Plants that palletise sacks, shift castings between machines and carry welding guns need a heavy-payload six-axis arm that stands on the floor and serves everything round it. The buyer operates the cells, works three shifts and pays for every repair. Its own fitters must be able to change motors, seals and other wearing parts with ordinary tools, and must never work against a loaded mechanism. If someone is trapped, each joint must be released at the arm itself.

The air carries dust, weld spatter and coolant. Drives and safety circuits sit in a separate cabinet outside this order, which also supplies 24 V. This is a middle-priced machine: purchase price matters, but so does the cost of ten years' repairs.

| Need | Target or limit |
|---|---|
| Payload | 210 kg, its centre of gravity up to 200 mm ahead of the tool face and 250 mm off its axis |
| Reach, base axis to wrist centre, horizontal | 2,650 mm |
| Sweep about the base | full circle, no blind sector |
| Wrist travel: roll, bend, tool turn | at least ±160°, ±105°, ±300° |
| Speed, base to tool | at least 95, 70, 85, 140, 180, 260 °/s |
| Repeatability | ±0.2 mm |
| Mass | at most 1,650 kg |
| Floor room of the base, plugs fitted | at most 1,050 x 600 mm |
| Supply | 400 V three-phase, 7.5 kVA |
| Protection | IP65 |
| Tool face | ISO 9409-1-125-6-M10 |
| Transport | fork-lift tines 125 x 50 mm |
| Volume | 300 a year |

## Design

**1. What the load asks of each joint**

The payload weighs 210 x 9.81 = 2,060 N. I set the tool face 242.5 mm ahead of the bend axis, J5. The load's centre then lies √(442.5² + 250²) = 508 mm from J5, which gives 1,047 N m. J4 sees the same when the wrist is bent square. J6 sees 2,060 x 0.25 = 515 N m.

The links are 249 mm from J1 to J2, 1,150 mm to the elbow, and 270 up and 1,221.1 along to the wrist. With the lower arm 75° forward and the wrist level with the elbow, the payload alone puts 2,060 x (1.111 + 1.251 + 0.508) = 5,910 N m on J2. With the links' own weight and the payload's centre at the tool face, I estimate 11,900 N m on J2 and 4,700 on J3. The brief's load centre adds 2,060 x (0.508 - 0.243) = 550 N m to each: 12,450 and 5,250, both still to be tested.

**2. Holding up the arm: springs, not weights**

- A counterweight 0.5 m behind the shoulder would need 6,100 / (9.81 x 0.5) = 1,240 kg to give the relief I want. That breaks the mass limit.
- A larger J2 drive alone would need 12,450 / (215 x 0.8) = 72 N m from its motor continuously, against 40 with the balancer.
- A spring balancer pulls on a pin 260 mm behind J2. Four nested springs give about 62 N/mm. They are 150 mm preloaded with the arm upright and 232 mm further in at 75°: 62 x 382 = 23.7 kN. On a lever of 259 mm that is 6.1 kN m.

The balancer's weakest tension member is the M20 piston screw: 23,700 / 245 = 97 MPa. Its preload, and its fatigue as the pull swings between 9 and 24 kN, are still to be worked out.

**3. Where the elbow and wrist motors go**

A parallel link would let the elbow's drive sit at the shoulder. It would take 98 kg off the elbow, about 1,070 N m at J2, but adds a link, a crank and bearings that the owner must maintain. I put the J3 drive at the elbow.

Wrist motors behind J4 would need nested shafts about 1 m long. I put both across the forearm and drive the wrist by toothed belts. Their 23 kg cost J3 about 23 x 9.81 x 0.93 = 210 N m, and their cables must pass through J4. In return, a fitter reaches belts and motors behind two covers.

**4. Six drives**

Cycloidal reducers carry each joint on their own main bearings, helped at J5 by a ball bearing in the fork's far cheek, so I draw no separate slewing rings. I count 80% efficiency. The motors give the torque below up to half their top speed; above that it falls.

| Axis | Needs, N m | Motor gives, N m | Reducer, rated / peak | Speed, °/s |
|---|---|---|---|---|
| J1 | acceleration only | 35 x 163.4 x 0.8 = 4,580 | 3,900 / 9,800 | 110 |
| J2 | 6,950 (estimate, after balancer, worst near 40° forward) | 44 x 215 x 0.8 = 7,570 | 7,000 / 17,500 | 83 |
| J3 | 5,250 (estimate) | 44 x 180 x 0.8 = 6,340 | 4,900 / 12,250 | 99 |
| J4 | 1,047 | 11.5 x 146.7 x 0.8 = 1,350 | 1,310 / 3,200 | 158 |
| J5 | 1,047 | 11.5 x 142.5 x 0.8 = 1,310 | 1,320 / 3,300 | 206 |
| J6 | 515 | 11.5 x 95 x 0.8 = 874 | 784 / 1,960 | 300 |

J4 also carries the forearm in tilt. The payload gives 2,060 x (0.891 + 0.508) = 2,880 N m of its 4,400, which leaves 1,520 for the forearm's weight; that moment has yet to be calculated.

The J3 carrier is held by 15 M16 screws on a 195 mm circle. At 100 kN each and a friction of 0.15 they hold 15 x 100 x 0.15 x 0.0975 = 21.9 kN m, against 12.25.

J1's gear pair has 0.1 mm of backlash. At the wrist this is 0.1 / 130 / 44 x 2,650 = 0.05 mm.

**5. A full circle with a stop**

A fixed stop would cost J1 a sector as wide as the stop and its pin. Here a pin on the turntable pushes a pawl that swings 15° each way, so the full ±180° stays open. Two polyurethane buffers take a slow overrun. In a crash the pawl is meant to bend and be replaced, which is cheaper than a casting. A sum must still show that it gives way before the castings do.

J2 and J3 meet polyurethane dampers one degree beyond their range.

**6. Getting two drives into the wrist**

The J5 belt drives a hollow reducer. The J6 belt drives a shaft through it to a pair of mitre gears in the head, then the J6 reducer. The J5 reducer goes in through the fork's gap, and three of its case bolts are reached through plugged holes in the far cheek.

**7. Cables that twist instead of sliding**

The J1 harness lies in a loose turn in the base, so 1.5 m share 180°: 120° a metre. Through J4, 0.6 m share 185°: 310° a metre, against 360° for the robot cable. Outside, one conduit runs from the turntable to the elbow in three clamps.

**8. Making 300 a year**

- Base, turntable, two balancer brackets, lower arm, elbow housing, forearm and head are sand castings in ductile iron. Patterns pay at this volume, and cores make closed boxes. Welded links would each need stress relief. The castings need draft, 4 mm of stock on machined faces, and openings for their cores.
- Two ribs in the turntable's deck, 28 and 24 mm thick, carry the shoulder's walls to the J1 hub.
- The wrist cover and the balancer's rear lid are cast in A356.
- Shafts, pulleys and tubes are turned. The centre gears are finish-hobbed in toughened 42CrMo4; the small pinions are case hardened.
- Plates and gaskets are laser cut.
- The balancer's barrel is honed after welding.
- Bought: motors with brakes and absolute encoders, reducers, mitre gears, belts, rollers, bearings, seals, connectors and cables.

**9. Assembly**

1. Fit the stop and J1 reducer to the base, then the turntable, cable tube and J1 motor.
2. Fit the J2 drive, dampers and lower arm.
3. Load the balancer under a press, hang it between its brackets and pin its rod.
4. Build forearm and wrist on a bench, join them to the elbow, and hoist the unit on.
5. Route the harness, fill the gearboxes and set each axis to zero by its reamed holes.

**10. Service**

- Two plugged threads in the balancer's rear lid take jacking screws, which unload its rod pin before it is drawn.
- With the rod's eye off, only the rear lid's eight M6 screws hold back 62 x 145 = 9,000 N of spring, and a label on the lid says so. The eye must be unscrewed from the rod while those screws still hold the lid: left on, it would meet the front lid after 4 mm and keep the springs loaded behind slack nuts. Eight M6 studs, 220 mm long, come with the arm. They take the screws' places one at a time, and their nuts, on 20 mm sleeves, let the lid back 145 mm until the springs are slack. The same nuts load the springs again; each carries 9,000 / 8 = 1,125 N.
- Taking a motor off takes its joint's brake away. Two 16 mm pins of toughened 42CrMo4 come with the arm. They lock J2 with the lower arm upright, and J3 with the forearm square to it, through the holes that set their zero. J3's pin stands 194 mm from its axis and holds 5,250 / 0.194 = 27.1 kN: 27,100 / 201 = 135 MPa in shear and about 500 in bending, against 900. An 8 mm pin, as on J1, would see 540 in shear alone. J2's pin stands at 256 mm and carries less, with or without the balancer. If the motor is dead, a hoist brings the joint there with its brake released. The pins, the studs and the lid's label aren't in the model yet.
- The encoder cell has its own hatch.
- Six flush buttons on the base are to release the brakes one by one, once they have a 24 V feed of their own.
- Reducers and mitre gears have plugs for filling and draining.

**11. Check against the brief**

- Payload: wrist torque met by calculation, 1,047 N m of 1,301 on J4 and J5, and 515 of 706 on J6, which leaves room for the head's own weight. J3 missed at full stretch: about 5,250 N m against 4,900 rated. Its motor holds that, but the reducer's life in that pose falls to (4,900 / 5,250)^(10/3) = 0.79 of its rating. J3 needs a reducer rated for at least 5,800 N m, a tenth over the estimate. Its extra weight on J2 calls for stronger balancer springs, whose fatigue life and room in the barrel are still to be checked. J2 has under 1% in hand on estimated link masses: to be tested. Only J4's reducer has a stated tilt rating; those of the others are to be confirmed.
- Reach: missed by 40 mm. The links add up to 2,649.6 mm, but J2 stops at 75°, so the horizontal reach is 249 + 1,110.8 + 1,250.6 = 2,610 mm. Going level would pull the balancer's rod to 673 mm from its trunnion, and the piston meets its bush at 628. I keep the shorter balancer. The lower arm must instead grow by 39.6 / sin 75° = 41 mm, which those springs must also help to carry.
- Sweep: met, ±180°.
- Wrist travel: met, ±185°, ±120° and ±360°. J4 to J6 have no mechanical stops and rely on the control. The head passes the J5 case with 1.5 mm to spare, so that relief must be inspected.
- Speeds: the motors turn fast enough for all six, as tabled. At full load and full stretch they are to be tested: at 70°/s J2 has 7,000 x 0.8 / 1.22 = 4,590 N m continuously, against 6,950, and must draw on short overload. J3, J4 and J5 are short in the same way, and J6 has only 3% in hand. Any motor that overheats on the plant's cycle must be replaced by a larger one.
- Repeatability: to be tested.
- Mass: met on the calculated 1,460 kg, which leaves 190 kg for the larger J3 reducer, longer arm and stronger springs; to be weighed with them.
- Floor room: met, 915 x 520 mm with plugs.
- Supply: 400 V met; 7.5 kVA missed while J2 lifts its worst load, near 40° forward, at 70°/s, since it alone draws 6,950 x 1.22 / 0.8 = 10,600 W. The cabinet must store energy for that peak, which I have to ask of the buyer. The mean draw is to be tested on the plant's cycle. The J5 and J6 motors are sealed in and cool only through the forearm, so their temperature belongs in that test.
- IP65: gaskets, O-rings and lip seals are provided; to be tested. The plastic conduit and the open motor leads need jackets that withstand spatter and coolant, not yet specified.
- Tool face: met, six M10 on 125 mm.
- Tines: met. Each pocket leaves 130 x 104 mm past its screw heads.
- Volume: processes suit 300 a year.
- Price and repair cost: not costed. The lives of reducers, bearings, belts, springs and cables on three shifts must be worked out first.
- Brake release: not met yet. The buttons are there, but the model shows no 24 V for them except the cabinet's six brake outputs, which a stop switches off. They need a separate feed that stays live after a stop and in a power cut.
- No work against a loaded mechanism: met at the balancer by its jacking screws and studs, and at the motors of J2 and J3 by their lock pins; missed at the motors of J4 to J6 and at the wrist's belts. Taking one off takes its joint's brake away, so wrist and tool must be propped first. Each of these joints needs a lock between its two links that holds wrist and tool, fitted before the motor or belt comes off. Its place on the wrist's castings is still to be worked out.
- Repairs with ordinary tools: met for motors, belts and the encoder cell, and for the balancer's springs with the long studs and a spanner; to be tested for the seals, several of which lie behind reducers.
- Release: held up. The model that follows has none of the changes that this list calls for, and needs them all first.

design.py (build123d, millimetres) builds the pieces and their assembly, and ends with product, the parts list, where each made piece names the folder of its shop programs. Its other words: bodies: what moves as one, the first standing still; joins: how the copies of a body hold; joints: a tree, each at 0 in the pose drawn; stops: copies that meet at the end of a range; loops: pins that close a linkage; couples: gears, screws, belts and cables; followers: pushed along until they touch; springs: their two ends; cables: drawn only; order: each copy with the way it comes from, and how far; show: about six seconds of the product at work; stands: false if it is held, hung or bolted down; mounted: what a wall, door or bench holds; pushed: stays until it is moved on; yearly: how many are made in a year; spec: the ratings, loads, sizes and flows of such a product; drives: what moves each axis; tools: tool points with their payload. Part 1 of 5:

FILE: design.py
"""Chaifu six-axis floor-mounted arm, 210 kg payload, 2,650 mm reach."""

import math
from bisect import bisect
from collections import namedtuple
from functools import cache
from itertools import accumulate

from build123d import *


# ---------------------------------------------------------------- Axes and links
SHOULDER_X, SHOULDER_Z = 249, 701.5
ARM_LENGTH = 1150
ELBOW_RISE = 270
FOREARM_LENGTH = 1221.1
FLANGE_X = 242.5
LEAN = 19.5

X, Y, Z = Vector(1, 0, 0), Vector(0, 1, 0), Vector(0, 0, 1)
WORLD = Location()
SHOULDER = Pos(SHOULDER_X, 0, SHOULDER_Z)
ARM = SHOULDER * Rot(0, -LEAN, 0)
ELBOW = Pos((ARM * Pos(0, 0, ARM_LENGTH)).position)
WRIST = ELBOW * Pos(FOREARM_LENGTH, 0, ELBOW_RISE)

DRAFT = 1.2  # on sand castings; where two of their shapes meet, the pattern has no fillet
STOCK = 4  # left on their machined faces
LEAD_IN = 0.8  # chamfer of bores and spigots
GASKET_SHEET, GASKET = 2, 1.6  # as cut, and as squeezed
SLIP, PRESS = 0.04, 0.02  # off a shaft; and the interference of a press fit
ON_FLOOR = (Align.CENTER, Align.CENTER, Align.MIN)
HANGING = (Align.CENTER, Align.CENTER, Align.MAX)

# Metric screws: pitch, tap drill, clearance hole, head, counterbore
Metric = namedtuple("Metric", "pitch core clear head sink")
M = {
    3: Metric(0.5, 2.5, 3.4, 5.5, 6.5), 4: Metric(0.7, 3.3, 4.5, 7, 8), 5: Metric(0.8, 4.2, 5.5, 8.5, 10), 6: Metric(1, 5, 6.6, 10, 11),
    8: Metric(1.25, 6.8, 9, 13, 14), 10: Metric(1.5, 8.5, 11, 16, 18), 12: Metric(1.75, 10.2, 13.5, 18, 20),
    16: Metric(2, 14, 17.5, 24, 26), 20: Metric(2.5, 17.5, 22, 30, 33), 24: Metric(3, 21, 26, 36, 40),
}
# DIN 6885 keys by shaft: width, height, depth in the shaft, depth in the hub
KEYS = {20: (6, 6, 3.5, 2.8), 24: (8, 7, 4, 3.3), 35: (10, 8, 5, 3.3)}


# ---------------------------------------------------------------- Places and patterns
def facing(at, out):
    """A plane at that point whose normal is out."""
    return Plane(at, x_dir=Y if abs(out.X) > 0.9 else (X - out * out.X), z_dir=out)


def side(y):
    """The plane at that y, as seen from the near side: its x is x and its y is z."""
    return Plane.XZ.offset(-y)


def carried(place, plane):
    return Plane(place * plane.location)


def spaced(count, first=0.0):
    return [first + 360 * k / count for k in range(count)]


def polar(r, angle):
    return r * math.cos(math.radians(angle)), r * math.sin(math.radians(angle))


def on(plane, spots):
    return [plane.from_local_coords((x, y, 0)) for x, y in spots]


def around(plane, circle, angles):
    return on(plane, [polar(circle / 2, a) for a in angles])


def grid(plane, xs, ys):
    return on(plane, [(x, y) for x in xs for y in ys])


def shifted(points, by):
    return [p + by for p in points]


def within(place, points):
    return [(place * Pos(p)).position for p in points]


# ---------------------------------------------------------------- Machined features
# Each lies under its points, and out looks toward the tool.
Holes = namedtuple("Holes", "name at out d depth kind fine lead", defaults=["drill", 0, 0])  # kind: drill, ream, tap or tap through; fine: the pitch of a fine thread; lead: a plain hole's countersink
Seat = namedtuple("Seat", "name at out d depth above cored lead", defaults=[0, STOCK + 1, 0, 0])  # a round face, pocket or bore
Pad = namedtuple("Pad", "name plane length width radius above", defaults=[STOCK + 1])  # a flat face or pocket


def thread_of(holes):
    return M[holes.d]._replace(pitch=holes.fine, core=holes.d - holes.fine) if holes.fine else M[holes.d]


def drilled_depth(holes):
    """A blind thread's core hole goes on under it."""
    return holes.depth + (4 * thread_of(holes).pitch if holes.kind == "tap" else 0)


def cutters(f):
    """The room that a face, bore or pattern of holes takes."""
    if isinstance(f, Pad):
        return [Solid.extrude(f.plane * belt(oblong(-f.length / 2, f.length / 2, -f.width / 2, f.width / 2, f.radius)), f.plane.z_dir * f.above)]
    r = f.d / 2
    mouth = lambda above: [(r, -f.lead), (r + f.lead, 0), (r + f.lead, above)] if f.lead else [(r, above)]
    if isinstance(f, Seat):
        points = [(0, -f.depth), (r, -f.depth), *mouth(f.above), (0, f.above)]
    elif f.kind == "tap":
        core, floor = thread_of(f).core / 2, drilled_depth(f)
        points = [(0, -floor - 0.6 * core), (core, -floor), (core, -f.depth), (r, -f.depth), (r, 0.5), (0, 0.5)]
    else:
        points = [(0, -f.depth - 0.6 * r), (r, -f.depth), *mouth(0.5), (0, 0.5)]
    tool = spun(points)
    return [tool.moved(facing(p, f.out).location) for p in f.at]


def ring_seat(plane, inner, outer, height):
    """The room that a groove takes, or a collar that is cut away."""
    return spun([(inner / 2, 0), (outer / 2, 0), (outer / 2, height), (inner / 2, height)]).moved(plane.location)


def machine(features):
    """Cuts the faces and bores, and then the holes, into the part that is being built."""
    for drilled in (False, True):
        if tools := [tool for f in features if isinstance(f, Holes) == drilled for tool in cutters(f)]:
            add(tools, mode=Mode.SUBTRACT, clean=False)


# ---------------------------------------------------------------- Shapes
def half_section(points):
    """A half section through (radius, z) points, to revolve about z."""
    return Face(Wire.make_polygon([(r, 0, z) for r, z in points]))


def spun(points):
    return Solid.revolve(half_section(points), 360, Axis.Z)


def steps(outside, inside=(), start=0.0, edge=0.5):
    """The half section of a turned piece from its (diameter, length) steps along z, with its outer corners chamfered."""
    def wall(rows):
        ends = list(accumulate([start, *(length for _, length in rows)]))
        return [p for (d, _), a, b in zip(rows, ends, ends[1:]) for p in ((d / 2, a), (d / 2, b))]

    length = sum(n for _, n in outside)
    loop = wall(outside) + wall(inside or [(0, length)])[::-1]
    points = []
    for before, p, after in zip(loop[-1:] + loop, loop, loop[1:] + loop[:1]):
        a, b = Vector(*before) - Vector(*p), Vector(*after) - Vector(*p)
        size = min(edge, a.length / 2.5, b.length / 2.5)
        if p[0] and b.cross(a).Z > 0 and size >= 0.2:
            points += [(p[0] + v.X * size, p[1] + v.Y * size) for v in (a.normalized(), b.normalized())]
        else:
            points.append(p)
    return points


def belt(circles, grow=0.0):
    """The outline round (x, y, radius) circles, counter-clockwise; a negative radius is a hollow."""
    circles = [(x, y, r + grow) for x, y, r in circles]
    ways = [math.atan2(b[1] - a[1], b[0] - a[0]) - math.asin((b[2] - a[2]) / math.dist(a[:2], b[:2])) for a, b in zip(circles, circles[1:] + circles[:1])]
    touch = lambda c, way: (c[0] + c[2] * math.sin(way), c[1] - c[2] * math.cos(way))
    edges = []
    for k, c in enumerate(circles):
        turn = math.copysign((math.copysign(1, c[2]) * (ways[k] - ways[k - 1])) % math.tau, c[2])
        edges.append(Edge.make_three_point_arc(*(touch(c, ways[k - 1] + turn * part) for part in (0, 0.5, 1))))
        edges.append(Edge.make_line(touch(c, ways[k]), touch(circles[(k + 1) % len(circles)], ways[k])))
    return Face(Wire(edges))


def oblong(x0, x1, y0, y1, r):
    """The corner circles of a rounded rectangle."""
    return [(x0 + r, y0 + r, r), (x1 - r, y0 + r, r), (x1 - r, y1 - r, r), (x0 + r, y1 - r, r)]


def drafted(plane, outline, height, edge=0.0, draft=DRAFT):
    """The outline, raised from the plane with draft; its far edge is rounded."""
    way = plane.z_dir * math.copysign(1, height)
    face = plane * outline
    with BuildPart() as block:
        extrude(face if face.normal_at().dot(way) > 0 else -face, amount=abs(height), taper=draft)
        if edge:
            fillet(block.faces().sort_by(Axis((0, 0, 0), way))[-1].edges(), edge)
    return block.part


def rod(at, way, d, length):
    return Solid.make_cylinder(d / 2, length, facing(Vector(at), way))


def section(x, y0, y1, z0, z1, n, slope):
    """The outline across x: y0 to y1 wide, z0 to z1 high. n: 2 an ellipse, 6 nearly square. Both halves lean in from z = 0 by slope."""
    y, half, edges = (y0 + y1) / 2, (y1 - y0) / 2, []
    for high in (z1, z0):
        lean = min(slope * abs(high), 0.6 * half)
        turns = [k * math.pi / 400 for k in range(401)]
        rise = [abs(math.sin(t)) ** (2 / n) if 0 < k < 400 else 0 for k, t in enumerate(turns)]
        fine = [Vector(x, y + (half - lean * r) * math.copysign(abs(math.cos(t)) ** (2 / n), math.cos(t)), high * r) for t, r in zip(turns, rise)]
        run = [0, *accumulate((b - a).length for a, b in zip(fine, fine[1:]))]
        spots = [(bisect(run, s := run[-1] * k / 12) - 1, s) for k in range(1, 12)]
        points = [fine[0], *(fine[i] + (fine[i + 1] - fine[i]) * ((s - run[i]) / (run[i + 1] - run[i])) for i, s in spots), fine[-1]]
        ways = [Vector(0, -lean, way * high).normalized() * (run[-1] / 12) for way in (1, -1)]
        edges.append(Edge.make_spline(points, ways, parameters=list(range(13)), scale=False))
    return Wire(edges)


def even(rows, count):
    """Rows at even steps, on curves that pass through the given ones and never overshoot them."""
    gaps = [math.hypot(b[0] - a[0], max(abs(v - u) for u, v in zip(a[1:5], b[1:5]))) for a, b in zip(rows, rows[1:])]
    rates = [[(v - u) / h for u, v in zip(a, b)] for a, b, h in zip(rows, rows[1:], gaps)]
    slopes = [rates[0], *([2 * p * q / (p + q) if p * q > 0 else 0 for p, q in zip(a, b)] for a, b in zip(rates, rates[1:])), rates[-1]]
    out = []
    for i in range(count):
        s, k = i * sum(gaps) / (count - 1), 0
        while k < len(gaps) - 1 and s > gaps[k]:
            s, k = s - gaps[k], k + 1
        t, h = s / gaps[k], gaps[k]
        out.append([(1 + 2 * t) * (1 - t) ** 2 * a + t * (1 - t) ** 2 * h * p + t * t * (3 - 2 * t) * b + t * t * (t - 1) * h * q for a, b, p, q in zip(rows[k], rows[k + 1], slopes[k], slopes[k + 1])])
    return out


def flowing(rows, at=Plane.XY, count=16):
    """A smooth solid along x through rows (x, y0, y1, z0, z1, n), parted at z = 0."""
    return Solid.make_loft([at * section(*row, math.tan(math.radians(DRAFT))) for row in even(rows, count)])


def involute(module, teeth, backlash, angle=20.0):
    """One flank of an involute tooth from root to tip, as (radius, half angle in degrees)."""
    pitch = module * teeth / 2
    base, root, tip = pitch * math.cos(math.radians(angle)), pitch - 1.25 * module, pitch + module
    inv = lambda r: math.tan(a := math.acos(min(base / r, 1))) - a
    half = lambda r: math.degrees((math.pi * module / 2 - backlash) / (2 * pitch) + inv(pitch) - inv(r))
    low = max(base, root)
    return [(r, half(r)) for r in ([root] if low > root else []) + [low, (low + tip) / 2, tip]]


def spur(module, teeth, backlash):
    """The outline of a spur gear, with a tooth on +x."""
    flank, edges = involute(module, teeth, backlash), []
    for a in spaced(teeth):
        up, down = [polar(r, a - h) for r, h in flank], [polar(r, a + h) for r, h in flank[::-1]]
        edges += [Edge.make_line(*up[:2]), Edge.make_line(*down[-2:])] if len(flank) > 3 else []
        edges += [Edge.make_three_point_arc(*up[-3:]), Edge.make_three_point_arc(up[-1], polar(flank[-1][0], a), down[0]), Edge.make_three_point_arc(*down[:3])]
        edges.append(Edge.make_three_point_arc(down[-1], polar(flank[0][0], a + 180 / teeth), polar(flank[0][0], a + 360 / teeth - flank[0][1])))
    return Wire(edges)


def hub_keyway(shaft, z0, z1):
    """The keyway of a hub, on +x."""
    width, _, _, depth = KEYS[shaft]
    with Locations((0, 0, z0)):
        Box(shaft / 2 + depth, width, z1 - z0, align=(Align.MIN, Align.CENTER, Align.MIN), mode=Mode.SUBTRACT)


def keyseat(shaft, middle, length):
    """The keyseat of a shaft along z, on +x."""
    width, _, depth, _ = KEYS[shaft]
    return Pad("keyseat", Plane((shaft / 2 - depth, 0, middle), x_dir=Z, z_dir=X), length, width, width / 2 - 0.01, depth + 0.5)


# ---------------------------------------------------------------- Drives
# A reducer stands on its output face, with z out of it. flange: from and to, behind that face.
# Its name gives the mean torque that it is rated to run with, and the most that it starts, stops and holds.
Bolts = namedtuple("Bolts", "size circle angles length")
Reducer = namedtuple("Reducer", "name d body carrier length flange pilot bore case_bolts carrier_bolts through dowel ratio kg")
J1 = Reducer("hollow cycloidal reducer, RV type, 455 mm, 44:1, 3900 and 9800 N m, sealed at both ends", 455, 390, 350, 120, (10, 90), 5, 104, Bolts(12, 425, spaced(16, 11.25), 90), Bolts(16, 310, spaced(16)[1:], 130), True, (12, 191.25), 44, 108)
J2 = Reducer("cycloidal reducer, RV type, 395 mm, 215:1, 7000 and 17500 N m", 395, 355, 320, 130, (60, 100), 5, 42, Bolts(12, 375, spaced(24, 7.5), 60), Bolts(16, 280, [half + 22 * k for half in (90, 270) for k in range(-3, 4)], 55), False, (12, 0), 215, 102)
J3 = Reducer("cycloidal reducer, RV type, 325 mm, 180:1, 4900 and 12250 N m", 325, 284, 250, 115, (50, 85), 5, 42, Bolts(12, 304, spaced(16, 11.25), 55), Bolts(16, 195, spaced(15), 55), False, (10, 12), 180, 57)
J4 = Reducer("hollow cycloidal reducer, RV type, 238 mm, 50:1, 1310 and 3200 N m, on taper roller bearings for 4400 N m of tilt", 238, 200, 170, 95, (15, 50), 5, 50, Bolts(8, 220, spaced(16, 11.25), 50), Bolts(12, 140, spaced(12), 100), True, (8, 15), 50, 23)
J5 = Reducer("hollow cycloidal reducer, RV type, 224 mm, 90:1, 1320 and 3300 N m", 224, 188, 148, 80, (38, 52), 3, 26, Bolts(8, 206, [a for a in spaced(18) if a not in (140, 220)], 30), Bolts(10, 124, spaced(12, 15)[1:-1], 90), True, (8, 180), 90, 16)
J6 = Reducer("cycloidal reducer, RV type, 189 mm, 76:1, 784 and 1960 N m", 189, 160, 128, 74, (54, 68), 3, 0, Bolts(8, 175, spaced(12, 15), 30), Bolts(8, 98, spaced(12, 15), 50), False, (6, 0), 76, 10)

# A servo motor stands on its flange, with its shaft along z. lengths: to the ends of flange, stator, brake and encoder cap.
# It gives its rated torque up to the first speed, and its rated power from there to the second.
Motor = namedtuple("Motor", "name square corner pilot circle bolt shaft shaft_length collar key end_screw lengths brake cap plug kg")
MAIN = Motor("AC servo motor 180 flange 400 V 5.5 kW 21 A 35 N m, 1500 and 3000 rpm, with 24 V brake and absolute encoder", 180, 18, 114.3, 200, 12, 35, 79, 10, 56, 12, (18, 265, 335, 395), 124, 112, 26, 34)
LONG = MAIN._replace(name="AC servo motor 180 flange 400 V 7 kW 26 A 44 N m, 1500 and 3000 rpm, with 24 V brake and absolute encoder", lengths=(18, 310, 380, 440), kg=41)
SMALL = Motor("AC servo motor 130 flange 400 V 3 kW 11 A 11.5 N m, 2500 and 5000 rpm, with 24 V brake and absolute encoder", 130, 13, 110, 145, 8, 24, 58, 8, 40, 8, (12, 132, 174, 205), 88, 74, 18, 11.5)
INPUT_REACH = 66  # from a solid reducer's back to its motor's flange

Gears = namedtuple("Gears", "module pinion wheel width")
J1_GEARS, J4_GEARS = Gears(2.5, 28, 104, 30), Gears(2, 30, 88, 22)
BACKLASH = 0.05
centres = lambda g: g.module * (g.pinion + g.wheel) / 2

# Where they stand: J1 in the world, J2 from the shoulder, J3 and J4 from the elbow, J5 and J6 from the wrist centre.
J1_Z, J1_MOTOR_Z, J1_MOTOR_ANGLE = 335, 450, 111
ARM_Y = -130  # both of the lower arm's reducer seats
J4_X, J4_MOTOR_X, J4_MOTOR_ANGLE = 330, 125, -5
J5_Y, J6_X = -42, 198
WRIST_MOTOR_Y, J5_MOTOR_X, J6_MOTOR_X = -102, -222, -359
J1_AT = Plane(Pos(0, 0, J1_Z) * Rot(0, 0, J1_MOTOR_ANGLE))
J2_AT = J3_AT = side(ARM_Y)
J4_AT = facing((J4_X, 0, ELBOW_RISE), X)
J5_AT = facing((0, J5_Y, 0), Y)
J6_AT = facing((J6_X, 0, 0), X)
J1_MOTOR_AT = Plane((*polar(centres(J1_GEARS), J1_MOTOR_ANGLE), J1_MOTOR_Z), x_dir=Y, z_dir=-Z)
J2_MOTOR_AT = Plane((0, ARM_Y + J2.length + INPUT_REACH, 0), x_dir=-Z, z_dir=-Y)
J3_MOTOR_AT = Plane((0, ARM_Y + J3.length + INPUT_REACH, 0), x_dir=Z, z_dir=-Y)
J4_MOTOR_AT = facing(Vector(J4_MOTOR_X, 0, ELBOW_RISE) + Vector(0, *polar(centres(J4_GEARS), J4_MOTOR_ANGLE)), X)
J5_MOTOR_AT, J6_MOTOR_AT = (Plane((x, WRIST_MOTOR_Y, 0), x_dir=-X, z_dir=-Y) for x in (J5_MOTOR_X, J6_MOTOR_X))


# Every pilot bore is H7 on its nominal size. The boring head ends at 100, so larger ones are ground, those of one axis in one holding
def bolts(plane, pattern, behind=0.0):
    return around(plane.offset(-behind), pattern.circle, pattern.angles)


def dowel_spot(plane, unit):
    return around(plane, unit.carrier_bolts.circle, [unit.dowel[1]])


def case_mount(name, plane, unit, reach, above=STOCK + 1):
    """Face, pilot bore and threads that take a reducer's case. reach: how far out the face is cut."""
    face, size = plane.offset(-unit.flange[1]), unit.case_bolts.size
    return [
        Seat(f"{name} case face", [face.origin], face.z_dir, reach, 0, above, unit.body - 2 * STOCK),
        Seat(f"{name} case pilot", [face.origin], face.z_dir, unit.body, unit.length - unit.flange[1] + 3, cored=unit.body - 2 * STOCK, lead=LEAD_IN),
        Holes(f"{name} case bolts", bolts(face, unit.case_bolts), face.z_dir, size, 2 * size + 3, "tap"),
    ]


def carrier_mount(name, plane, unit, reach, cored, above=STOCK + 1):
    """Rim, pilot recess and dowel hole that take a reducer's carrier."""
    rim, d = plane.offset(-unit.pilot).origin, unit.dowel[0]
    return [
        Seat(f"{name} rim", [rim], -plane.z_dir, reach, 0, above, cored),
        Seat(f"{name} carrier pilot", [rim], -plane.z_dir, unit.carrier, unit.pilot, cored=cored, lead=LEAD_IN),
        Holes(f"{name} dowel", dowel_spot(plane, unit), -plane.z_dir, d, 1.5 * d, "ream"),
    ]


def motor_bolts(plane, motor):
    return around(plane, motor.circle, spaced(4, 45))


def motor_mount(name, plane, motor, depth, cored):
    """Pilot bore and threads that take a motor."""
    return [
        Seat(f"{name} motor pilot", [plane.origin], -plane.z_dir, motor.pilot, depth, cored=cored, lead=LEAD_IN),
        Holes(f"{name} motor bolts", motor_bolts(plane, motor), -plane.z_dir, motor.bolt, 2 * motor.bolt, "tap"),
    ]


PLUG, PLUG_PITCH, NIPPLE = 10, 1, 6  # threads of the DIN 906 taper plugs and of the grease nipples


def port_thread(name, at, out, size, kind):
    return Holes(name, at, out, size, size + 2, kind, PLUG_PITCH if size == PLUG else 0)


def grease_port(name, at, out, depth, size=PLUG):
    mouth = port_thread(f"{name} plug", at, out, size, "tap")
    return [Holes(f"{name} grease way", at, out, thread_of(mouth).core, depth), mouth]


# Each axis is set to zero by a reamed hole in each of its two links
# On J1, J2 and J3 one pin then passes through both; on J4, J5 and J6 they stand side by side on top, and take the two pins of a gauge.
ZERO_PIN, LOCK_PIN = 8, 16  # the thicker pins, of J2 and J3, also hold their joints while a motor is off


def zero_hole(name, at, out, depth=ZERO_PIN, d=ZERO_PIN):
    return Holes(f"{name} zero", [Vector(at)], out, d, depth, "ream")


def notches(plane, spots, ways, width, above):
    """Seats for screw heads, open toward the rim."""
    return [Pad("notch", Plane(p + way * 12, x_dir=way, z_dir=plane.z_dir), 24 + width, width, width / 2 - 0.01, above) for p, way in zip(on(plane, spots), ways)]


# ---------------------------------------------------------------- Base
BASE_FRONT, BASE_HEEL, BASE_REAR, BASE_HALF = 270, -375, -480, 260
BASE_PLATE, BASE_PARTING, BASE_TOP = 44, 14, J1_Z - J1.flange[1]
DRUM_D, DRUM_BORE, DRUM_RIM = 484, 420, 40
BOX_HALF, BOX_SHOULDER, BOX_STEP, BOX_TOP, BOX_WALL = 174, 186, -384, 254, 18
WINDOW_HALF, WINDOW_Z = 146, (46, 220)
BOX_ROOM = [(BASE_REAR + BOX_WALL + 4, -148, 4), (-292, -134, 18), (-200, -70, 14), (-200, 70, 14), (-292, 134, 18), (BASE_REAR + BOX_WALL + 4, 148, 4)]
RIBS = [(30, 296), (-30, 296), (66, 272), (-66, 272), (114, 272), (-114, 272)]  # angle, reach
RIB_THICK, RIB_TOP = 24, 190
ANCHOR_D, ANCHOR_SEAT = 22, 41
ANCHORS = [Vector(i * x, j * y, ANCHOR_SEAT) for x, y in ((226, 216), (172, 228)) for i in (1, -1) for j in (1, -1)]
FLOOR_D, FLOOR_RECESS, FLOOR_THICK = 452, 10, 3
FLOOR_SCREWS = around(Plane.XY.offset(FLOOR_RECESS), 436, spaced(8, 22.5))
REAR = facing((BASE_REAR, 0, sum(WINDOW_Z) / 2), -X)
REAR_PLATE, REAR_THICK = oblong(-166, 166, -107, 107, 12), 6
REAR_SCREWS = grid(REAR, (-156, -52, 52, 156), (-97, 97))
STOP_Z, STOP_X, STOP_HALF, STOP_TOP = 250, (-432, -279), 105, 328
STOP_SCREWS, STOP_DOWELS = (grid(Plane.XY.offset(STOP_Z), xs, (-84, 84)) for xs in ((-412, -346), (-379,)))
STOP_DOWEL, STOP_BOSS_Z = 20, 204
J1_ZERO = (-322, 93)
DOWEL_LENGTHS = {6: 16, 8: 20, 10: 26, 12: 30, 20: 50}
DOWEL_ROOM = 0.5  # over a pin that is shut in between two blind holes, so that it cannot walk out of either
# A pad over the passage into the drum carries the harness plate and the earth screw
HARNESS_AT = facing((-250, 0, 118), -X)
HARNESS_SCREWS, EARTH_AT = grid(HARNESS_AT, (-30, 30), (-78,)), facing((HARNESS_AT.origin.X, -52, 202), -X)
BASE_CLAMP_HOLES = on(Plane.XY.offset(BASE_PLATE), [(x, way * y) for x, y in ((-335, 226), (250, 180)) for way in (-1, 1)])  # hold it down in the shop

BASE_CUTS = [
    Pad("foot", facing(((BASE_FRONT + BASE_HEEL) / 2, 0, 0), -Z), BASE_FRONT - BASE_HEEL + 20, 2 * BASE_HALF + 20, 25),
    Seat("floor plate recess", [Vector()], -Z, FLOOR_D + 2, FLOOR_RECESS, cored=DRUM_BORE - 4),
    Holes("floor plate screws", FLOOR_SCREWS, -Z, 6, 13, "tap"),
    *case_mount("J1", J1_AT, J1, DRUM_D - 4, BOX_TOP - BASE_TOP + 1),
    Pad("stop seat", facing((sum(STOP_X) / 2, 0, STOP_Z), Z), STOP_X[1] - STOP_X[0] + 12, 2 * STOP_HALF + 12, 10),
    Holes("stop housing screws", STOP_SCREWS, Z, 16, 27, "tap"),
    Seat("stop dowel bores", STOP_DOWELS, Z, STOP_DOWEL, DOWEL_LENGTHS[STOP_DOWEL] / 2, 0.5, lead=LEAD_IN),
    *[Seat(f"{name} anchor faces", [p for p in ANCHORS if p.Y * way > 0], Z, 42) for name, way in (("near", -1), ("far", 1))],
    Holes("anchor holes", ANCHORS, Z, ANCHOR_D, ANCHOR_SEAT + 2),
    Holes("clamp holes", BASE_CLAMP_HOLES, Z, 9, BASE_PLATE + STOCK + 2),
    Holes("locating dowels", [Vector(200, y, 0) for y in (-190, 190)], -Z, 12, 24, "ream"),
    Pad("connector face", REAR, 2 * BOX_HALF + 20, 260, 25),
    Holes("connector plate screws", REAR_SCREWS, -X, 6, 12, "tap"),
    Holes("harness plate and earth screws", [*HARNESS_SCREWS, EARTH_AT.origin], -X, 6, 14, "tap"),
]


@cache
def base_outside():
    parting = Plane.XY.offset(BASE_PARTING)
    plate = belt(oblong(BASE_HEEL, BASE_FRONT, -BASE_HALF, BASE_HALF, 22))
    with BuildPart() as base:
        add(drafted(parting, plate, BASE_PLATE - BASE_PARTING, 6))
        add(drafted(parting, plate, -BASE_PARTING - STOCK))
        # drum, blended into the plate
        with BuildSketch(Plane.XZ) as drum:
            Polygon((0, BASE_PARTING + 5), (DRUM_D / 2 + 16, BASE_PARTING + 5), (DRUM_D / 2 + 12, BASE_PLATE - 2), (DRUM_D / 2 + 2, BASE_PLATE + 12), (DRUM_D / 2 - 2, BASE_TOP - 22), (J1.d / 2 + 4, BASE_TOP + STOCK), (0, BASE_TOP + STOCK), align=None)
            fillet(drum.vertices().filter_by_position(Axis.Y, BASE_PLATE, BASE_TOP), 20)
        revolve(axis=Axis.Z)
        # connector box, with a shoulder where it meets the drum
        add(drafted(parting, belt(oblong(BASE_REAR - 50, BOX_STEP + 60, -BOX_HALF, BOX_HALF, 30)), BOX_TOP - BASE_PARTING, 11))
        add(drafted(parting.offset(2), belt([(BOX_STEP + 30, 30 - BOX_SHOULDER, 30), (-300, 30 - BOX_SHOULDER, 30), (-200, -80, 30), (-200, 80, 30), (-300, BOX_SHOULDER - 30, 30), (BOX_STEP + 30, BOX_SHOULDER - 30, 30)]), BOX_TOP - BASE_PARTING - 2, 11))
        split(bisect_by=Plane.YZ.offset(BASE_REAR - STOCK))
        # gussets
        for angle, reach in RIBS:
            foot, top = (Plane.XY.offset(z).rotated((0, 0, angle)) for z in (BASE_PLATE - 4, RIB_TOP))
            add(Solid.make_loft([(foot * belt(oblong(200, reach, -RIB_THICK / 2, RIB_THICK / 2, 8))).outer_wire(), (top * belt(oblong(205, DRUM_D / 2 + 8, -RIB_THICK / 3, RIB_THICK / 3, 6))).outer_wire()], ruled=True))
    return base.part


@cache
def base_room():
    r, bore, shelf = DRUM_BORE / 2, J1.body / 2 - STOCK, BASE_TOP - DRUM_RIM
    with BuildPart() as room:
        revolve(half_section([(0, -30), (r - 2, -30), (r, BASE_PARTING), (r - 2, shelf - 25), (bore, shelf), (bore, BASE_TOP + STOCK), (bore - 3, BASE_TOP + 30), (0, BASE_TOP + 30)]), Axis.Z)
        box = Solid.extrude(Plane.XY.offset(BASE_PARTING + BOX_WALL) * belt(BOX_ROOM), Z * (BOX_TOP - BASE_PARTING - 2 * BOX_WALL - 8))
        add(box - rod((0, 0, 0), Z, DRUM_D - 8, BOX_TOP))
        extrude(facing((BASE_REAR - 30, 0, 0), X) * belt(oblong(-WINDOW_HALF, WINDOW_HALF, *WINDOW_Z, 14)), amount=60, dir=X)
        extrude(facing((-320, 0, 0), X) * belt(oblong(-90, 90, BASE_PARTING + 36, shelf - 30, 30)), amount=200, dir=X)
        add([rod((p.X, p.Y, STOP_BOSS_Z), Z, 38, 30) for p in STOP_SCREWS + STOP_DOWELS], mode=Mode.SUBTRACT)
        extrude(facing((HARNESS_AT.origin.X, 0, 0), X) * belt(oblong(-72, 72, shelf - 26, STOP_Z, 8)), amount=36, dir=X, mode=Mode.SUBTRACT)
    return room.part


def make_base():
    with BuildPart() as base:
        add(base_outside())
        add(base_room(), mode=Mode.SUBTRACT)
        machine(BASE_CUTS)
    return base.part


# ---------------------------------------------------------------- Turntable
RING_D, DECK_HALF, DECK_UNDER, DECK_NEAR = 470, 275, 364, 430
DECK_ROWS = [(0, -292, 290), (150, -280, 268), (DECK_HALF + STOCK, -250, 218)]  # y, rear, front
DECK_FAR = [(-72, -280, 100), (0, -284, 220), (140, -274, 212), (DECK_HALF - 6, -240, 204)]  # the raised far half
DECK_DRAFT, DECK_ROOM_Z = 1.1, (380, 412, 428)  # floor, roof, and the far half's roof
DECK_ROOM = [(-196, -206, 30), (166, -206, 30), (236, 0, 30), (182, 206, 30), (-210, 206, 30), (-242, 0, 30)]
HUB_D, SKIRT_BORE = 368, 442
UPRIGHT_R, UPRIGHT_NEAR, UPRIGHT_FAR = 215, ARM_Y + J2.flange[1], 60
UPRIGHT = [(125, 420, 46), (232, 420, 46), (335, 425, -42), (366, 538, 46), (SHOULDER_X, SHOULDER_Z, UPRIGHT_R), (-10, 520, -85)]
FOOT_ROOM = [(112, 420, 12), (246, 420, 12), (335, 425, -62), (372, 536, 20), (360, 600, 12), (104, 600, 12)]
# Two ribs in the deck carry the upright's walls down to the hub's rim
DECK_RIB = [(156, 328, 6), (174, 328, 6), (264, 380, 6), (264, 434, 6), (156, 434, 6)]
DECK_RIB_SPANS = [(-34, -6), (40, 64)]  # from and to in y
EAR_REACH, EAR_R, STOP_BOSS_ANGLE = 256, 35, 77
J2_RANGE = (-50, 75)  # from upright, forward positive
DAMPER_D, DAMPER_CORE_D, DAMPER_LENGTH, EAR_THICK = 64, 40, 70, 51
STOP_BOSS_D, STOP_BOSS_Y = 60, -42


def ear_angles(reach, boss, bosses, turns):
    """Where the two dampers stand, so that each meets its boss one degree beyond the range. turns: of the bosses, as the ears see them."""
    gap = math.degrees(2 * math.asin((DAMPER_D + boss) / 4 / reach)) + 1
    return [bosses[0] + turns[0] + gap, bosses[1] + turns[1] - gap]


EAR_ANGLES = ear_angles(EAR_REACH, STOP_BOSS_D, [STOP_BOSS_ANGLE] * 2, [-a for a in J2_RANGE])
AT_SHOULDER = lambda plane: carried(SHOULDER, plane)
DAMPERS = around(AT_SHOULDER(side(UPRIGHT_NEAR)), 2 * EAR_REACH, EAR_ANGLES)
J1_GEAR_ROOM, J1_GEAR_ROOF, J1_PINION_ROOM, J1_PINION_FLOOR = 276, 408, 84, 346
STOP_PIN_AT, STOP_PIN_D, STOP_PIN_LENGTH, STOP_PIN_SUNK, STOP_PIN_SCREW = Vector(257, 0, 332), 40, 100, 66, 8
STOP_PIN_LUG, STOP_PIN_LUG_HALF = [(232, 334, 6), (279, 334, 6), (285, 374, 6), (232, 374, 6)], 46
STOP_PIN_SEAT = facing(STOP_PIN_AT + Z * STOP_PIN_SUNK, -Z)
POCKET_X, POCKET_Z = (-243, 217), (334, 454)
POCKET_SCREWS = [(x, z) for x in (-193, 167) for z in (378, 410)]
NEAR_FOOT_SCREWS = grid(Plane.XY.offset(DECK_UNDER + 5), (-168, -118, -68, -18), (-254,))
FAR_FOOT_SCREWS = grid(Plane.XY.offset(J1_MOTOR_Z), (-246, -196), (50, 84))
NEAR_FOOT_DOWELS, FAR_FOOT_DOWELS = grid(Plane.XY.offset(DECK_NEAR), (-143, 11), (-254,)), grid(Plane.XY.offset(J1_MOTOR_Z), (-221,), (28, 86))
FOOT_DOWEL = 12
JUNCTION_AT = facing((118, 214, J1_MOTOR_Z), Z)
JUNCTION_SIZE = (130, 84, 84)
JUNCTION_SCREWS = grid(JUNCTION_AT, (-54, 54), (-31, 31))
DECK_CLAMP_HOLES = grid(Plane.XY.offset(DECK_NEAR + 4), (-240, 215), (-150,)) + grid(Plane.XY.offset(J1_MOTOR_Z + 3.5), (-228,), (190,))  # hold it down in the shop
J1_PLUGS = grid(Plane.XY.offset(DECK_NEAR + 5), (-40, 40), (-108,))
J2_PLUGS = around(AT_SHOULDER(side(UPRIGHT_FAR)), 310, (90, -30))
ZERO_LUG = (369, 387)  # from and to in z


def damper_seats(at, clear=STOCK + 1):
    """The faces and bores of two ears. clear: how far the washers' faces are sunk at most."""
    return [
        Seat("damper faces", at, -Y, 2 * EAR_R + 8, 0, 8),  # they run out over the ears' rims
        Seat("damper bores", at, -Y, DAMPER_CORE_D, EAR_THICK + 1, 0.5, lead=LEAD_IN),
        Seat("damper washer faces", shifted(at, Y * EAR_THICK), Y, 48, 0, clear),
    ]


TURNTABLE_CUTS = [
    *carrier_mount("J1", J1_AT, J1, RING_D + 6, J1_GEAR_ROOM - 8, 6.5),
    Holes("J1 carrier bolts", bolts(J1_AT, J1.carrier_bolts), -Z, J1.carrier_bolts.size, 32, "tap"),
    Seat("cable tube bore", [Vector(0, 0, J1_GEAR_ROOF)], -Z, J1.bore, 26, 1, J1.bore - 10, 1.5),
    Pad("stop pin face", facing(STOP_PIN_AT, -Z), 76, 2 * STOP_PIN_LUG_HALF + 16, 10),
    Seat("stop pin bore", [STOP_PIN_AT], -Z, STOP_PIN_D, STOP_PIN_SUNK, 0.5, lead=LEAD_IN),
    Holes("stop pin screw", [STOP_PIN_SEAT.origin], -Z, STOP_PIN_SCREW, 19, "tap"),
    Seat("bracket screw faces", NEAR_FOOT_SCREWS, -Z, 30, 0, 8),
    Holes("near bracket screws", NEAR_FOOT_SCREWS, -Z, M[16].clear, 70),
    Pad("near bracket seat", facing((-105, -262, DECK_NEAR), Z), 290, 64, 10, 4),
    Pad("far bracket seat", facing((-228, 47, J1_MOTOR_Z), Z), 130, 116, 10, 8),
    Holes("far bracket screws", FAR_FOOT_SCREWS, Z, 16, 32, "tap"),
    *[Holes("bracket dowels", at, Z, FOOT_DOWEL, DOWEL_LENGTHS[FOOT_DOWEL] / 2, "ream") for at in (NEAR_FOOT_DOWELS, FAR_FOOT_DOWELS)],
    zero_hole("J1", (*J1_ZERO, ZERO_LUG[1]), Z, ZERO_LUG[1] - ZERO_LUG[0] + 1),
    zero_hole("J2", AT_SHOULDER(side(UPRIGHT_NEAR - STOCK)).from_local_coords(polar(EAR_REACH, STOP_BOSS_ANGLE)), -Y, 46, LOCK_PIN),
    Pad("J1 motor seat", facing(J1_MOTOR_AT.origin, Z), MAIN.square + 3, MAIN.square + 3, MAIN.corner, 8),
    *motor_mount("J1", J1_MOTOR_AT, MAIN, 8, J1_PINION_ROOM),
    Pad("distribution box seat", JUNCTION_AT, JUNCTION_SIZE[0] + 4, JUNCTION_SIZE[1] + 4, 10, 8),
    Holes("distribution box screws", JUNCTION_SCREWS, Z, 6, 14, "tap"),
    *grease_port("J1", J1_PLUGS, Z, 34),
    Holes("clamp holes", DECK_CLAMP_HOLES, Z, 9, 100),
    *case_mount("J2", AT_SHOULDER(J2_AT), J2, 2 * UPRIGHT_R - 24),
    *damper_seats(DAMPERS),
    Seat("J2 motor face", [AT_SHOULDER(J2_MOTOR_AT).origin], Y, 262, cored=100),
    *motor_mount("J2", AT_SHOULDER(J2_MOTOR_AT), MAIN, 12, 106),
    *grease_port("J2", J2_PLUGS, Y, 45),
    *[Pad("fork pocket face", facing((sum(POCKET_X) / 2, DECK_HALF * way.Y, 400), way), 490, 90, 20) for way in (Y, -Y)],
    *[Holes("fork pocket screws", on(side(DECK_HALF * way.Y), POCKET_SCREWS), way, 12, 25, "tap") for way in (Y, -Y)],
]


def deck_section(y, rear, front, under, top):
    """The deck across y; it thins from the middle, for draft."""
    lean = abs(y) * math.tan(math.radians(DECK_DRAFT))
    return (side(y) * belt(oblong(rear, front, under + lean, top - lean, 9))).outer_wire()


@cache
def turntable_outside():
    with BuildPart() as table:
        # deck, and the ring under it
        for way in (1, -1):
            add(Solid.make_loft([deck_section(way * y, rear, front, DECK_UNDER - 4, DECK_NEAR + 7) for y, rear, front in DECK_ROWS]))
        ring = belt(oblong(-RING_D, RING_D, J1_Z - J1.pilot - STOCK - 2, DECK_NEAR, 5))
        add(rod((0, 0, 0), Z, RING_D, DECK_UNDER + 10) & (drafted(side(0), ring, RING_D, draft=DECK_DRAFT) + drafted(side(0), ring, -RING_D, draft=DECK_DRAFT)))
        add(Solid.make_loft([deck_section(y, rear, front, 400, J1_MOTOR_Z + 7) for y, rear, front in DECK_FAR], ruled=True))
        # shoulder upright, with its ears, motor boss and buttress
        add(drafted(side(0), belt(UPRIGHT), STOCK - UPRIGHT_NEAR, 8))
        add(drafted(side(0), belt(UPRIGHT), -UPRIGHT_FAR, 21))
        for angle in EAR_ANGLES:
            ear = belt([(*polar(EAR_REACH, angle), EAR_R), (*polar(UPRIGHT_R - 62, angle), 60)])
            add(drafted(AT_SHOULDER(side(0)), ear, STOCK - UPRIGHT_NEAR, 5))
            add(drafted(AT_SHOULDER(side(0)), ear, -24, 12))
        add(drafted(AT_SHOULDER(side(UPRIGHT_FAR - 10)), Face(Wire.make_circle(130)), UPRIGHT_FAR - 10 - J2_MOTOR_AT.origin.Y - STOCK, draft=15))
        add(Solid.make_loft([(side(y) * belt(oblong(*size, 22))).outer_wire() for y, size in ((30, (112, 276, 402, 590)), (85, (116, 266, 404, 510)), (160, (122, 250, 406, 462)))]))
        # lugs of the two zero holes, and of the stop pin
        for height in (14, -J1_ZERO[1] - 14):
            add(drafted(side(0), belt(oblong(-338, -266, *ZERO_LUG, 6)), height, 3))
        lug = belt([(*polar(EAR_REACH, STOP_BOSS_ANGLE), 26), (*polar(UPRIGHT_R - 25, STOP_BOSS_ANGLE), 30)])
        for height in (STOCK - UPRIGHT_NEAR, -10):
            add(drafted(AT_SHOULDER(side(0)), lug, height, 4))
        for way in (1, -1):
            add(drafted(side(0), belt(STOP_PIN_LUG), way * STOP_PIN_LUG_HALF, 4))
    return table.part


@cache
def turntable_room():
    """The deck is a box round the hub, open in a ring below; its hollow runs on up into the upright's foot."""
    floor, roof, far_roof = DECK_ROOM_Z
    hub, pinion = HUB_D / 2, Vector(J1_MOTOR_AT.origin.X, J1_MOTOR_AT.origin.Y, 0)
    with BuildPart() as room:
        extrude(Plane.XY.offset(floor) * belt(DECK_ROOM), amount=far_roof - floor, dir=Z)
        with Locations((0, -50, roof)):
            Box(600, 300, 40, align=(Align.CENTER, Align.MAX, Align.MIN), mode=Mode.SUBTRACT)
        add(rod((0, 0, J1_Z - 40), Z, SKIRT_BORE, floor - J1_Z + 41))
        extrude(side(-6) * belt(FOOT_ROOM), amount=46, dir=Y)
        add(Solid.make_loft([(side(y) * belt(oblong(134, front, 400, top, 12))).outer_wire() for y, front, top in ((20, 252, 520), (70, 246, 488), (140, 214, 440))], ruled=True))
        revolve(half_section([(0, J1_Z - 45), (hub, J1_Z - 45), (hub, J1_Z + 10), (hub - 12, J1_Z + 22), (hub - 12, far_roof + 2), (0, far_roof + 2)]), Axis.Z, mode=Mode.SUBTRACT)
        add(rod((SHOULDER_X, -20, SHOULDER_Z), Y, 2 * UPRIGHT_R - 26, 100), mode=Mode.SUBTRACT)
        # ribs under the upright
        for near, far in DECK_RIB_SPANS:
            extrude(side(near) * belt(DECK_RIB), amount=far - near, dir=Y, mode=Mode.SUBTRACT)
        # bosses round the pinion, the stop pin's screw and the threads in the deck
        add(rod(pinion + Z * (J1_PINION_FLOOR - 12), Z, J1_PINION_ROOM + 24, 110), mode=Mode.SUBTRACT)
        add(rod((STOP_PIN_AT.X, 0, floor - 5), Z, 64, 62), mode=Mode.SUBTRACT)
        add([rod((p.X, p.Y, 400), Z, 32, 40) for p in FAR_FOOT_SCREWS + FAR_FOOT_DOWELS + motor_bolts(J1_MOTOR_AT, MAIN)], mode=Mode.SUBTRACT)
        # the gears' room
        add(rod(pinion + Z * J1_PINION_FLOOR, Z, J1_PINION_ROOM, 150))
        with BuildSketch(Plane.XY.offset(J1_GEAR_ROOF - 10)) as vault:
            Circle(J1_GEAR_ROOM / 2 - 4)
            Circle(70, mode=Mode.SUBTRACT)
            split(bisect_by=side(-45), keep=Keep.BOTTOM)
        extrude(vault.sketch, amount=far_roof - J1_GEAR_ROOF + 4, dir=Z)
        revolve(half_section([(0, J1_Z - 40), (J1_GEAR_ROOM / 2, J1_Z - 40), (J1_GEAR_ROOM / 2, J1_GEAR_ROOF - 4), (J1_GEAR_ROOM / 2 - 4, J1_GEAR_ROOF), (47, J1_GEAR_ROOF), (47, J1_MOTOR_Z - 6), (55, J1_MOTOR_Z + 8), (55, J1_MOTOR_Z + 35), (0, J1_MOTOR_Z + 35)]), Axis.Z)
        add(reducer_room(J2).moved(AT_SHOULDER(J2_AT).location))
    return room.part


def reducer_room(unit):
    """The cored room behind a solid reducer, out to its motor's seat."""
    r, back = unit.body / 2 - STOCK, -unit.length - 22
    return spun([(0, -unit.flange[1] + 30), (0, back - 75), (52, back - 75), (53, back - 4), (57, back), (r - 12, back), (r, back + 12), (r, -unit.flange[1] + 30)])


def make_turntable():
    with BuildPart() as table:
        add(turntable_outside())
        add(turntable_room(), mode=Mode.SUBTRACT)
        machine(TURNTABLE_CUTS)
    return table.part


# ---------------------------------------------------------------- Balancer brackets
TRUNNION = Vector(-385, -185, 735)
BRACKET_GAP, BRACKET_THICK = 182, 34  # from the balancer's middle to each inner face
NEAR_INNER, FAR_INNER = TRUNNION.Y - BRACKET_GAP, TRUNNION.Y + BRACKET_GAP
NEAR_OUTER, FAR_OUTER = NEAR_INNER - BRACKET_THICK, FAR_INNER + BRACKET_THICK
NEAR_BRACKET = [(-194, 428, 26), (14, 428, 26), (70, 600, -100), (-170, 645, 140), (-262, 905, -118), (TRUNNION.X, TRUNNION.Z, 77), (-322, 500, -60)]
KNEE = [(-236, DECK_NEAR - STOCK), (-236, 466), (-300, 500), (NEAR_INNER - 3, 556), (NEAR_INNER - 3, 900), (-420, 900), (-420, 532), (-273, 458), (-273, DECK_NEAR - STOCK)]  # y, z
FAR_BRACKET = [(-272, J1_MOTOR_Z + 2, 7), (-176, J1_MOTOR_Z + 2, 7), (-190, 560, 25), (TRUNNION.X, TRUNNION.Z, 77), (-380, 520, -95)]
FAR_FOOT, FAR_FOOT_TOP = oblong(-279, -169, J1_MOTOR_Z - STOCK - 1, J1_MOTOR_Z + 36, 6), J1_MOTOR_Z + 32
CAP_D, CAP_THICK, CAP_SEAT, CAP_CIRCLE = 140, 16, 70, 108
CONDUIT_PLATE_SCREWS = grid(side(NEAR_OUTER + 4), (-132, -72), (582, 638))


def trunnion_mount(y, out):
    at = [Vector(TRUNNION.X, y, TRUNNION.Z)]
    return [
        Seat("cap face", at, out, CAP_D + 4),
        Seat("cap bore", at, out, CAP_SEAT, BRACKET_THICK + 4, lead=LEAD_IN),
        Holes("cap screws", around(side(y).shift_origin(at[0]), CAP_CIRCLE, spaced(6)), out, 10, 20, "tap"),
    ]


NEAR_BRACKET_CUTS = [
    Pad("foot", facing((-90, -257, DECK_NEAR), -Z), 300, 66, 25),
    Holes("foot screws", [Vector(p.X, p.Y, DECK_NEAR) for p in NEAR_FOOT_SCREWS], -Z, 16, 27, "tap"),
    *trunnion_mount(NEAR_OUTER, -Y),
    Pad("conduit bracket seat", facing((-70, NEAR_OUTER + 4, 610), -Y), 180, 108, 12, 6),
    Holes("conduit bracket screws", CONDUIT_PLATE_SCREWS, -Y, 10, 30, "tap through"),
    Holes("dowels", NEAR_FOOT_DOWELS, -Z, FOOT_DOWEL, DOWEL_LENGTHS[FOOT_DOWEL] / 2 + DOWEL_ROOM, "ream"),
]
FAR_BRACKET_CUTS = [
    Pad("foot", facing((-224, 48, J1_MOTOR_Z), -Z), 140, 130, 25, 6),
    Pad("screw ledge", facing((-224, FAR_OUTER + 4, FAR_FOOT_TOP + 12), Y), 150, 24, 9.5, 70),
    Holes("foot screws", FAR_FOOT_SCREWS, -Z, M[16].clear, 40),
    Holes("dowels", FAR_FOOT_DOWELS, -Z, FOOT_DOWEL, DOWEL_LENGTHS[FOOT_DOWEL] / 2 + DOWEL_ROOM, "ream"),
    *trunnion_mount(FAR_OUTER, Y),
]

@cache
def near_bracket_outside():
    parting = side(NEAR_OUTER + 16)
    with BuildPart() as bracket:
        add(drafted(parting, belt(NEAR_BRACKET), 16, 11))
        add(drafted(parting, belt(NEAR_BRACKET), -160))
        with BuildSketch(Plane.YZ.offset(-500)) as knee:
            Polygon(*KNEE, align=None)
            fillet(knee.vertices().filter_by_position(Axis.Y, 490, 560).filter_by_position(Axis.X, -410, -250), 60)
        extrude(amount=600, dir=X, mode=Mode.INTERSECT)
        add(drafted(parting.shift_origin((TRUNNION.X, NEAR_OUTER + 16, TRUNNION.Z)), Face(Wire.make_circle(CAP_D / 2 + 3)), 16 + STOCK, draft=4))
    return bracket.part


def make_near_bracket():
    with BuildPart() as bracket:
        add(near_bracket_outside())
        machine(NEAR_BRACKET_CUTS)
    return bracket.part


@cache
def far_bracket_outside():
    parting = side(FAR_OUTER - 16)
    with BuildPart() as bracket:
        add(drafted(parting, belt(FAR_BRACKET), BRACKET_THICK - 19, 5))
        add(drafted(parting, belt(FAR_BRACKET), -16, 5))
        add(drafted(parting.offset(-2), belt(FAR_FOOT), -85, 4))
        add(drafted(parting.shift_origin((TRUNNION.X, FAR_OUTER - 16, TRUNNION.Z)), Face(Wire.make_circle(CAP_D / 2 + 3)), -16 - STOCK, draft=4))
    return bracket.part


def make_far_bracket():
    with BuildPart() as bracket:
        add(far_bracket_outside())
        machine(FAR_BRACKET_CUTS)
    return bracket.part


# ---------------------------------------------------------------- Lower arm
HUB_R, TOP_R, ARM_WALL = 238, 176, 15
BEAM = [(-88, 100), (226, 40), (168, 1140), (-116, 1140)]
ARM_CROWN = [(-270, 0), (-283, 450), (-257, ARM_LENGTH)]  # y, z of the outer face
ARM_PARTING, ARM_INNER, ARM_EDGE = TRUNNION.Y, ARM_Y + 2, 30
POCKET_R, BAR_HALF, BAR_BOSS, HUB_FLANGE, TOP_FLANGE = 172, 23, 60, 30, 31
RECESS_R, RECESS_BOSS, ELBOW_CAP_Y = 119, 42, -222
BOLT_FACE_D = 28  # under the heads of both carriers' bolts
CRANK, LUG_R, LUG_NEAR, SLOT_HALF = 260, 58, -243, 28
LUG = [(-CRANK, 0, LUG_R), (-110, -30, 120), (-100, 150, 50), (-200, 108, 62)]
SLOT = oblong(-400, -204, -190, 260, 25)
PIN_D, PIN_SHOULDER = 35, 46
HUB_CORE, TOP_CORE = 88, 52  # in the bosses, from the reducers' side
CORE_WINDOWS, WINDOW_SIZE = [(58, 400), (40, 800)], (110, 170)
CLAMP_SPOTS, CLAMP_TURNS, CLAMP_Y = [(48, 360), (26, 927)], (-12, -6), (-279, -267)
CLAMP_SIZE, CLAMP_PITCH = (86, 30, 33), 66  # DIN 3015 size 6
AT_TOP = lambda plane: carried(Pos(0, 0, ARM_LENGTH), plane)
ARM_CLAMPS = [carried(Pos(x, y, z) * Rot(0, turn, 0), Plane.XZ) for (x, z), turn, y in zip(CLAMP_SPOTS, CLAMP_TURNS, CLAMP_Y)]
WINDOW_SEATS = [facing((x, ARM_INNER - 2, z), Y) for x, z in CORE_WINDOWS]
WINDOW_SCREWS = [(x, y) for x in (-66, 66) for y in (-70, 0, 70)]
ELBOW_CAP_SCREWS = around(AT_TOP(side(ELBOW_CAP_Y)), 48, spaced(3, 90))
ROD_PIN_AT = Vector(-CRANK, LUG_NEAR, 0)
HOLDING_HOLE = Vector(CLAMP_SPOTS[1][0], ARM_INNER, CLAMP_SPOTS[1][1])
# A rib on the inner face ends in the two bosses that the J3 dampers meet
J3_RANGE = (-70, 90)  # from square to the lower arm, up positive
J3_STOP_REACH, J3_BOSS_D, J3_BOSS_ANGLES, J3_RIB_Y = 204, 50, (-60, -110), -56
J3_RIB = [*[(*polar(J3_STOP_REACH, a), J3_BOSS_D / 2 + 1) for a in J3_BOSS_ANGLES[::-1]], (0, 0, -TOP_R)]
J3_ZERO = polar(194, sum(J3_BOSS_ANGLES) / 2)

ARM_CUTS = [
    *carrier_mount("J2", J2_AT, J2, 384, HUB_CORE),
    *carrier_mount("J3", AT_TOP(J3_AT), J3, 310, TOP_CORE),
    Seat("J2 bolt faces", bolts(J2_AT, J2.carrier_bolts, -HUB_FLANGE), -Y, BOLT_FACE_D),
    Holes("J2 bolts", bolts(J2_AT, J2.carrier_bolts, -HUB_FLANGE), -Y, M[16].clear, HUB_FLANGE + 4),
    Seat("J3 bolt faces", bolts(AT_TOP(J3_AT), J3.carrier_bolts, -TOP_FLANGE), -Y, BOLT_FACE_D),
    Holes("J3 bolts", bolts(AT_TOP(J3_AT), J3.carrier_bolts, -TOP_FLANGE), -Y, M[J3.carrier_bolts.size].clear, TOP_FLANGE + 4),
    Seat("elbow cap face", [Vector(0, ELBOW_CAP_Y, ARM_LENGTH)], -Y, 2 * RECESS_BOSS + 10),
    Holes("elbow cap screws", ELBOW_CAP_SCREWS, -Y, 6, 14, "tap"),
    Seat("rod pin face", [ROD_PIN_AT], -Y, 64, 0, 30),
    Seat("rod pin bore", [ROD_PIN_AT], -Y, PIN_SHOULDER, ARM_PARTING - LUG_NEAR, lead=LEAD_IN),
    Seat("rod pin washer face", [Vector(-CRANK, ARM_Y - 3, 0)], Y, 64),
    Seat("rod pin sleeve bore", [Vector(-CRANK, ARM_Y - 3, 0)], Y, PIN_SHOULDER, ARM_Y - 3 - ARM_PARTING, lead=LEAD_IN),
    *[Pad("core cover seat", seat, WINDOW_SIZE[0] + 46, WINDOW_SIZE[1] + 40, 32) for seat in WINDOW_SEATS],
    Holes("core cover screws", [p for seat in WINDOW_SEATS for p in on(seat, WINDOW_SCREWS)], Y, 6, 18, "tap through"),
    Holes("holding holes", [seat.origin for seat in ARM_CLAMPS], -Y, 9, 30),  # hold it down in the shop
    Holes("holding holes", [HOLDING_HOLE], Y, 9, 30),
    zero_hole("J2", side(STOP_BOSS_Y).from_local_coords(polar(EAR_REACH, STOP_BOSS_ANGLE)), Y, 2 * LOCK_PIN, LOCK_PIN),
    zero_hole("J3", AT_TOP(side(J3_RIB_Y)).from_local_coords(J3_ZERO), Y, 2 * LOCK_PIN, LOCK_PIN),
    *[Holes("clamp screws", grid(seat, (-CLAMP_PITCH / 2, CLAMP_PITCH / 2), (0,)), -Y, 6, 18, "tap through") for seat in ARM_CLAMPS],
]


def arm_outline():
    with BuildSketch() as outline:
        Circle(HUB_R)
        with Locations((0, ARM_LENGTH)):
            Circle(TOP_R)
        Polygon(*BEAM, align=None)
        fillet(outline.vertices().filter_by_position(Axis.Y, 50, ARM_LENGTH - 10), 130)
    return outline.face()


def crown(inset=0.0):
    """All that lies behind the arm's curved outer face."""
    arc = Edge.make_three_point_arc(*[(-500, y, z) for y, z in ARM_CROWN])
    return rod(arc.arc_center, X, 2 * (arc.radius - inset), 1000)
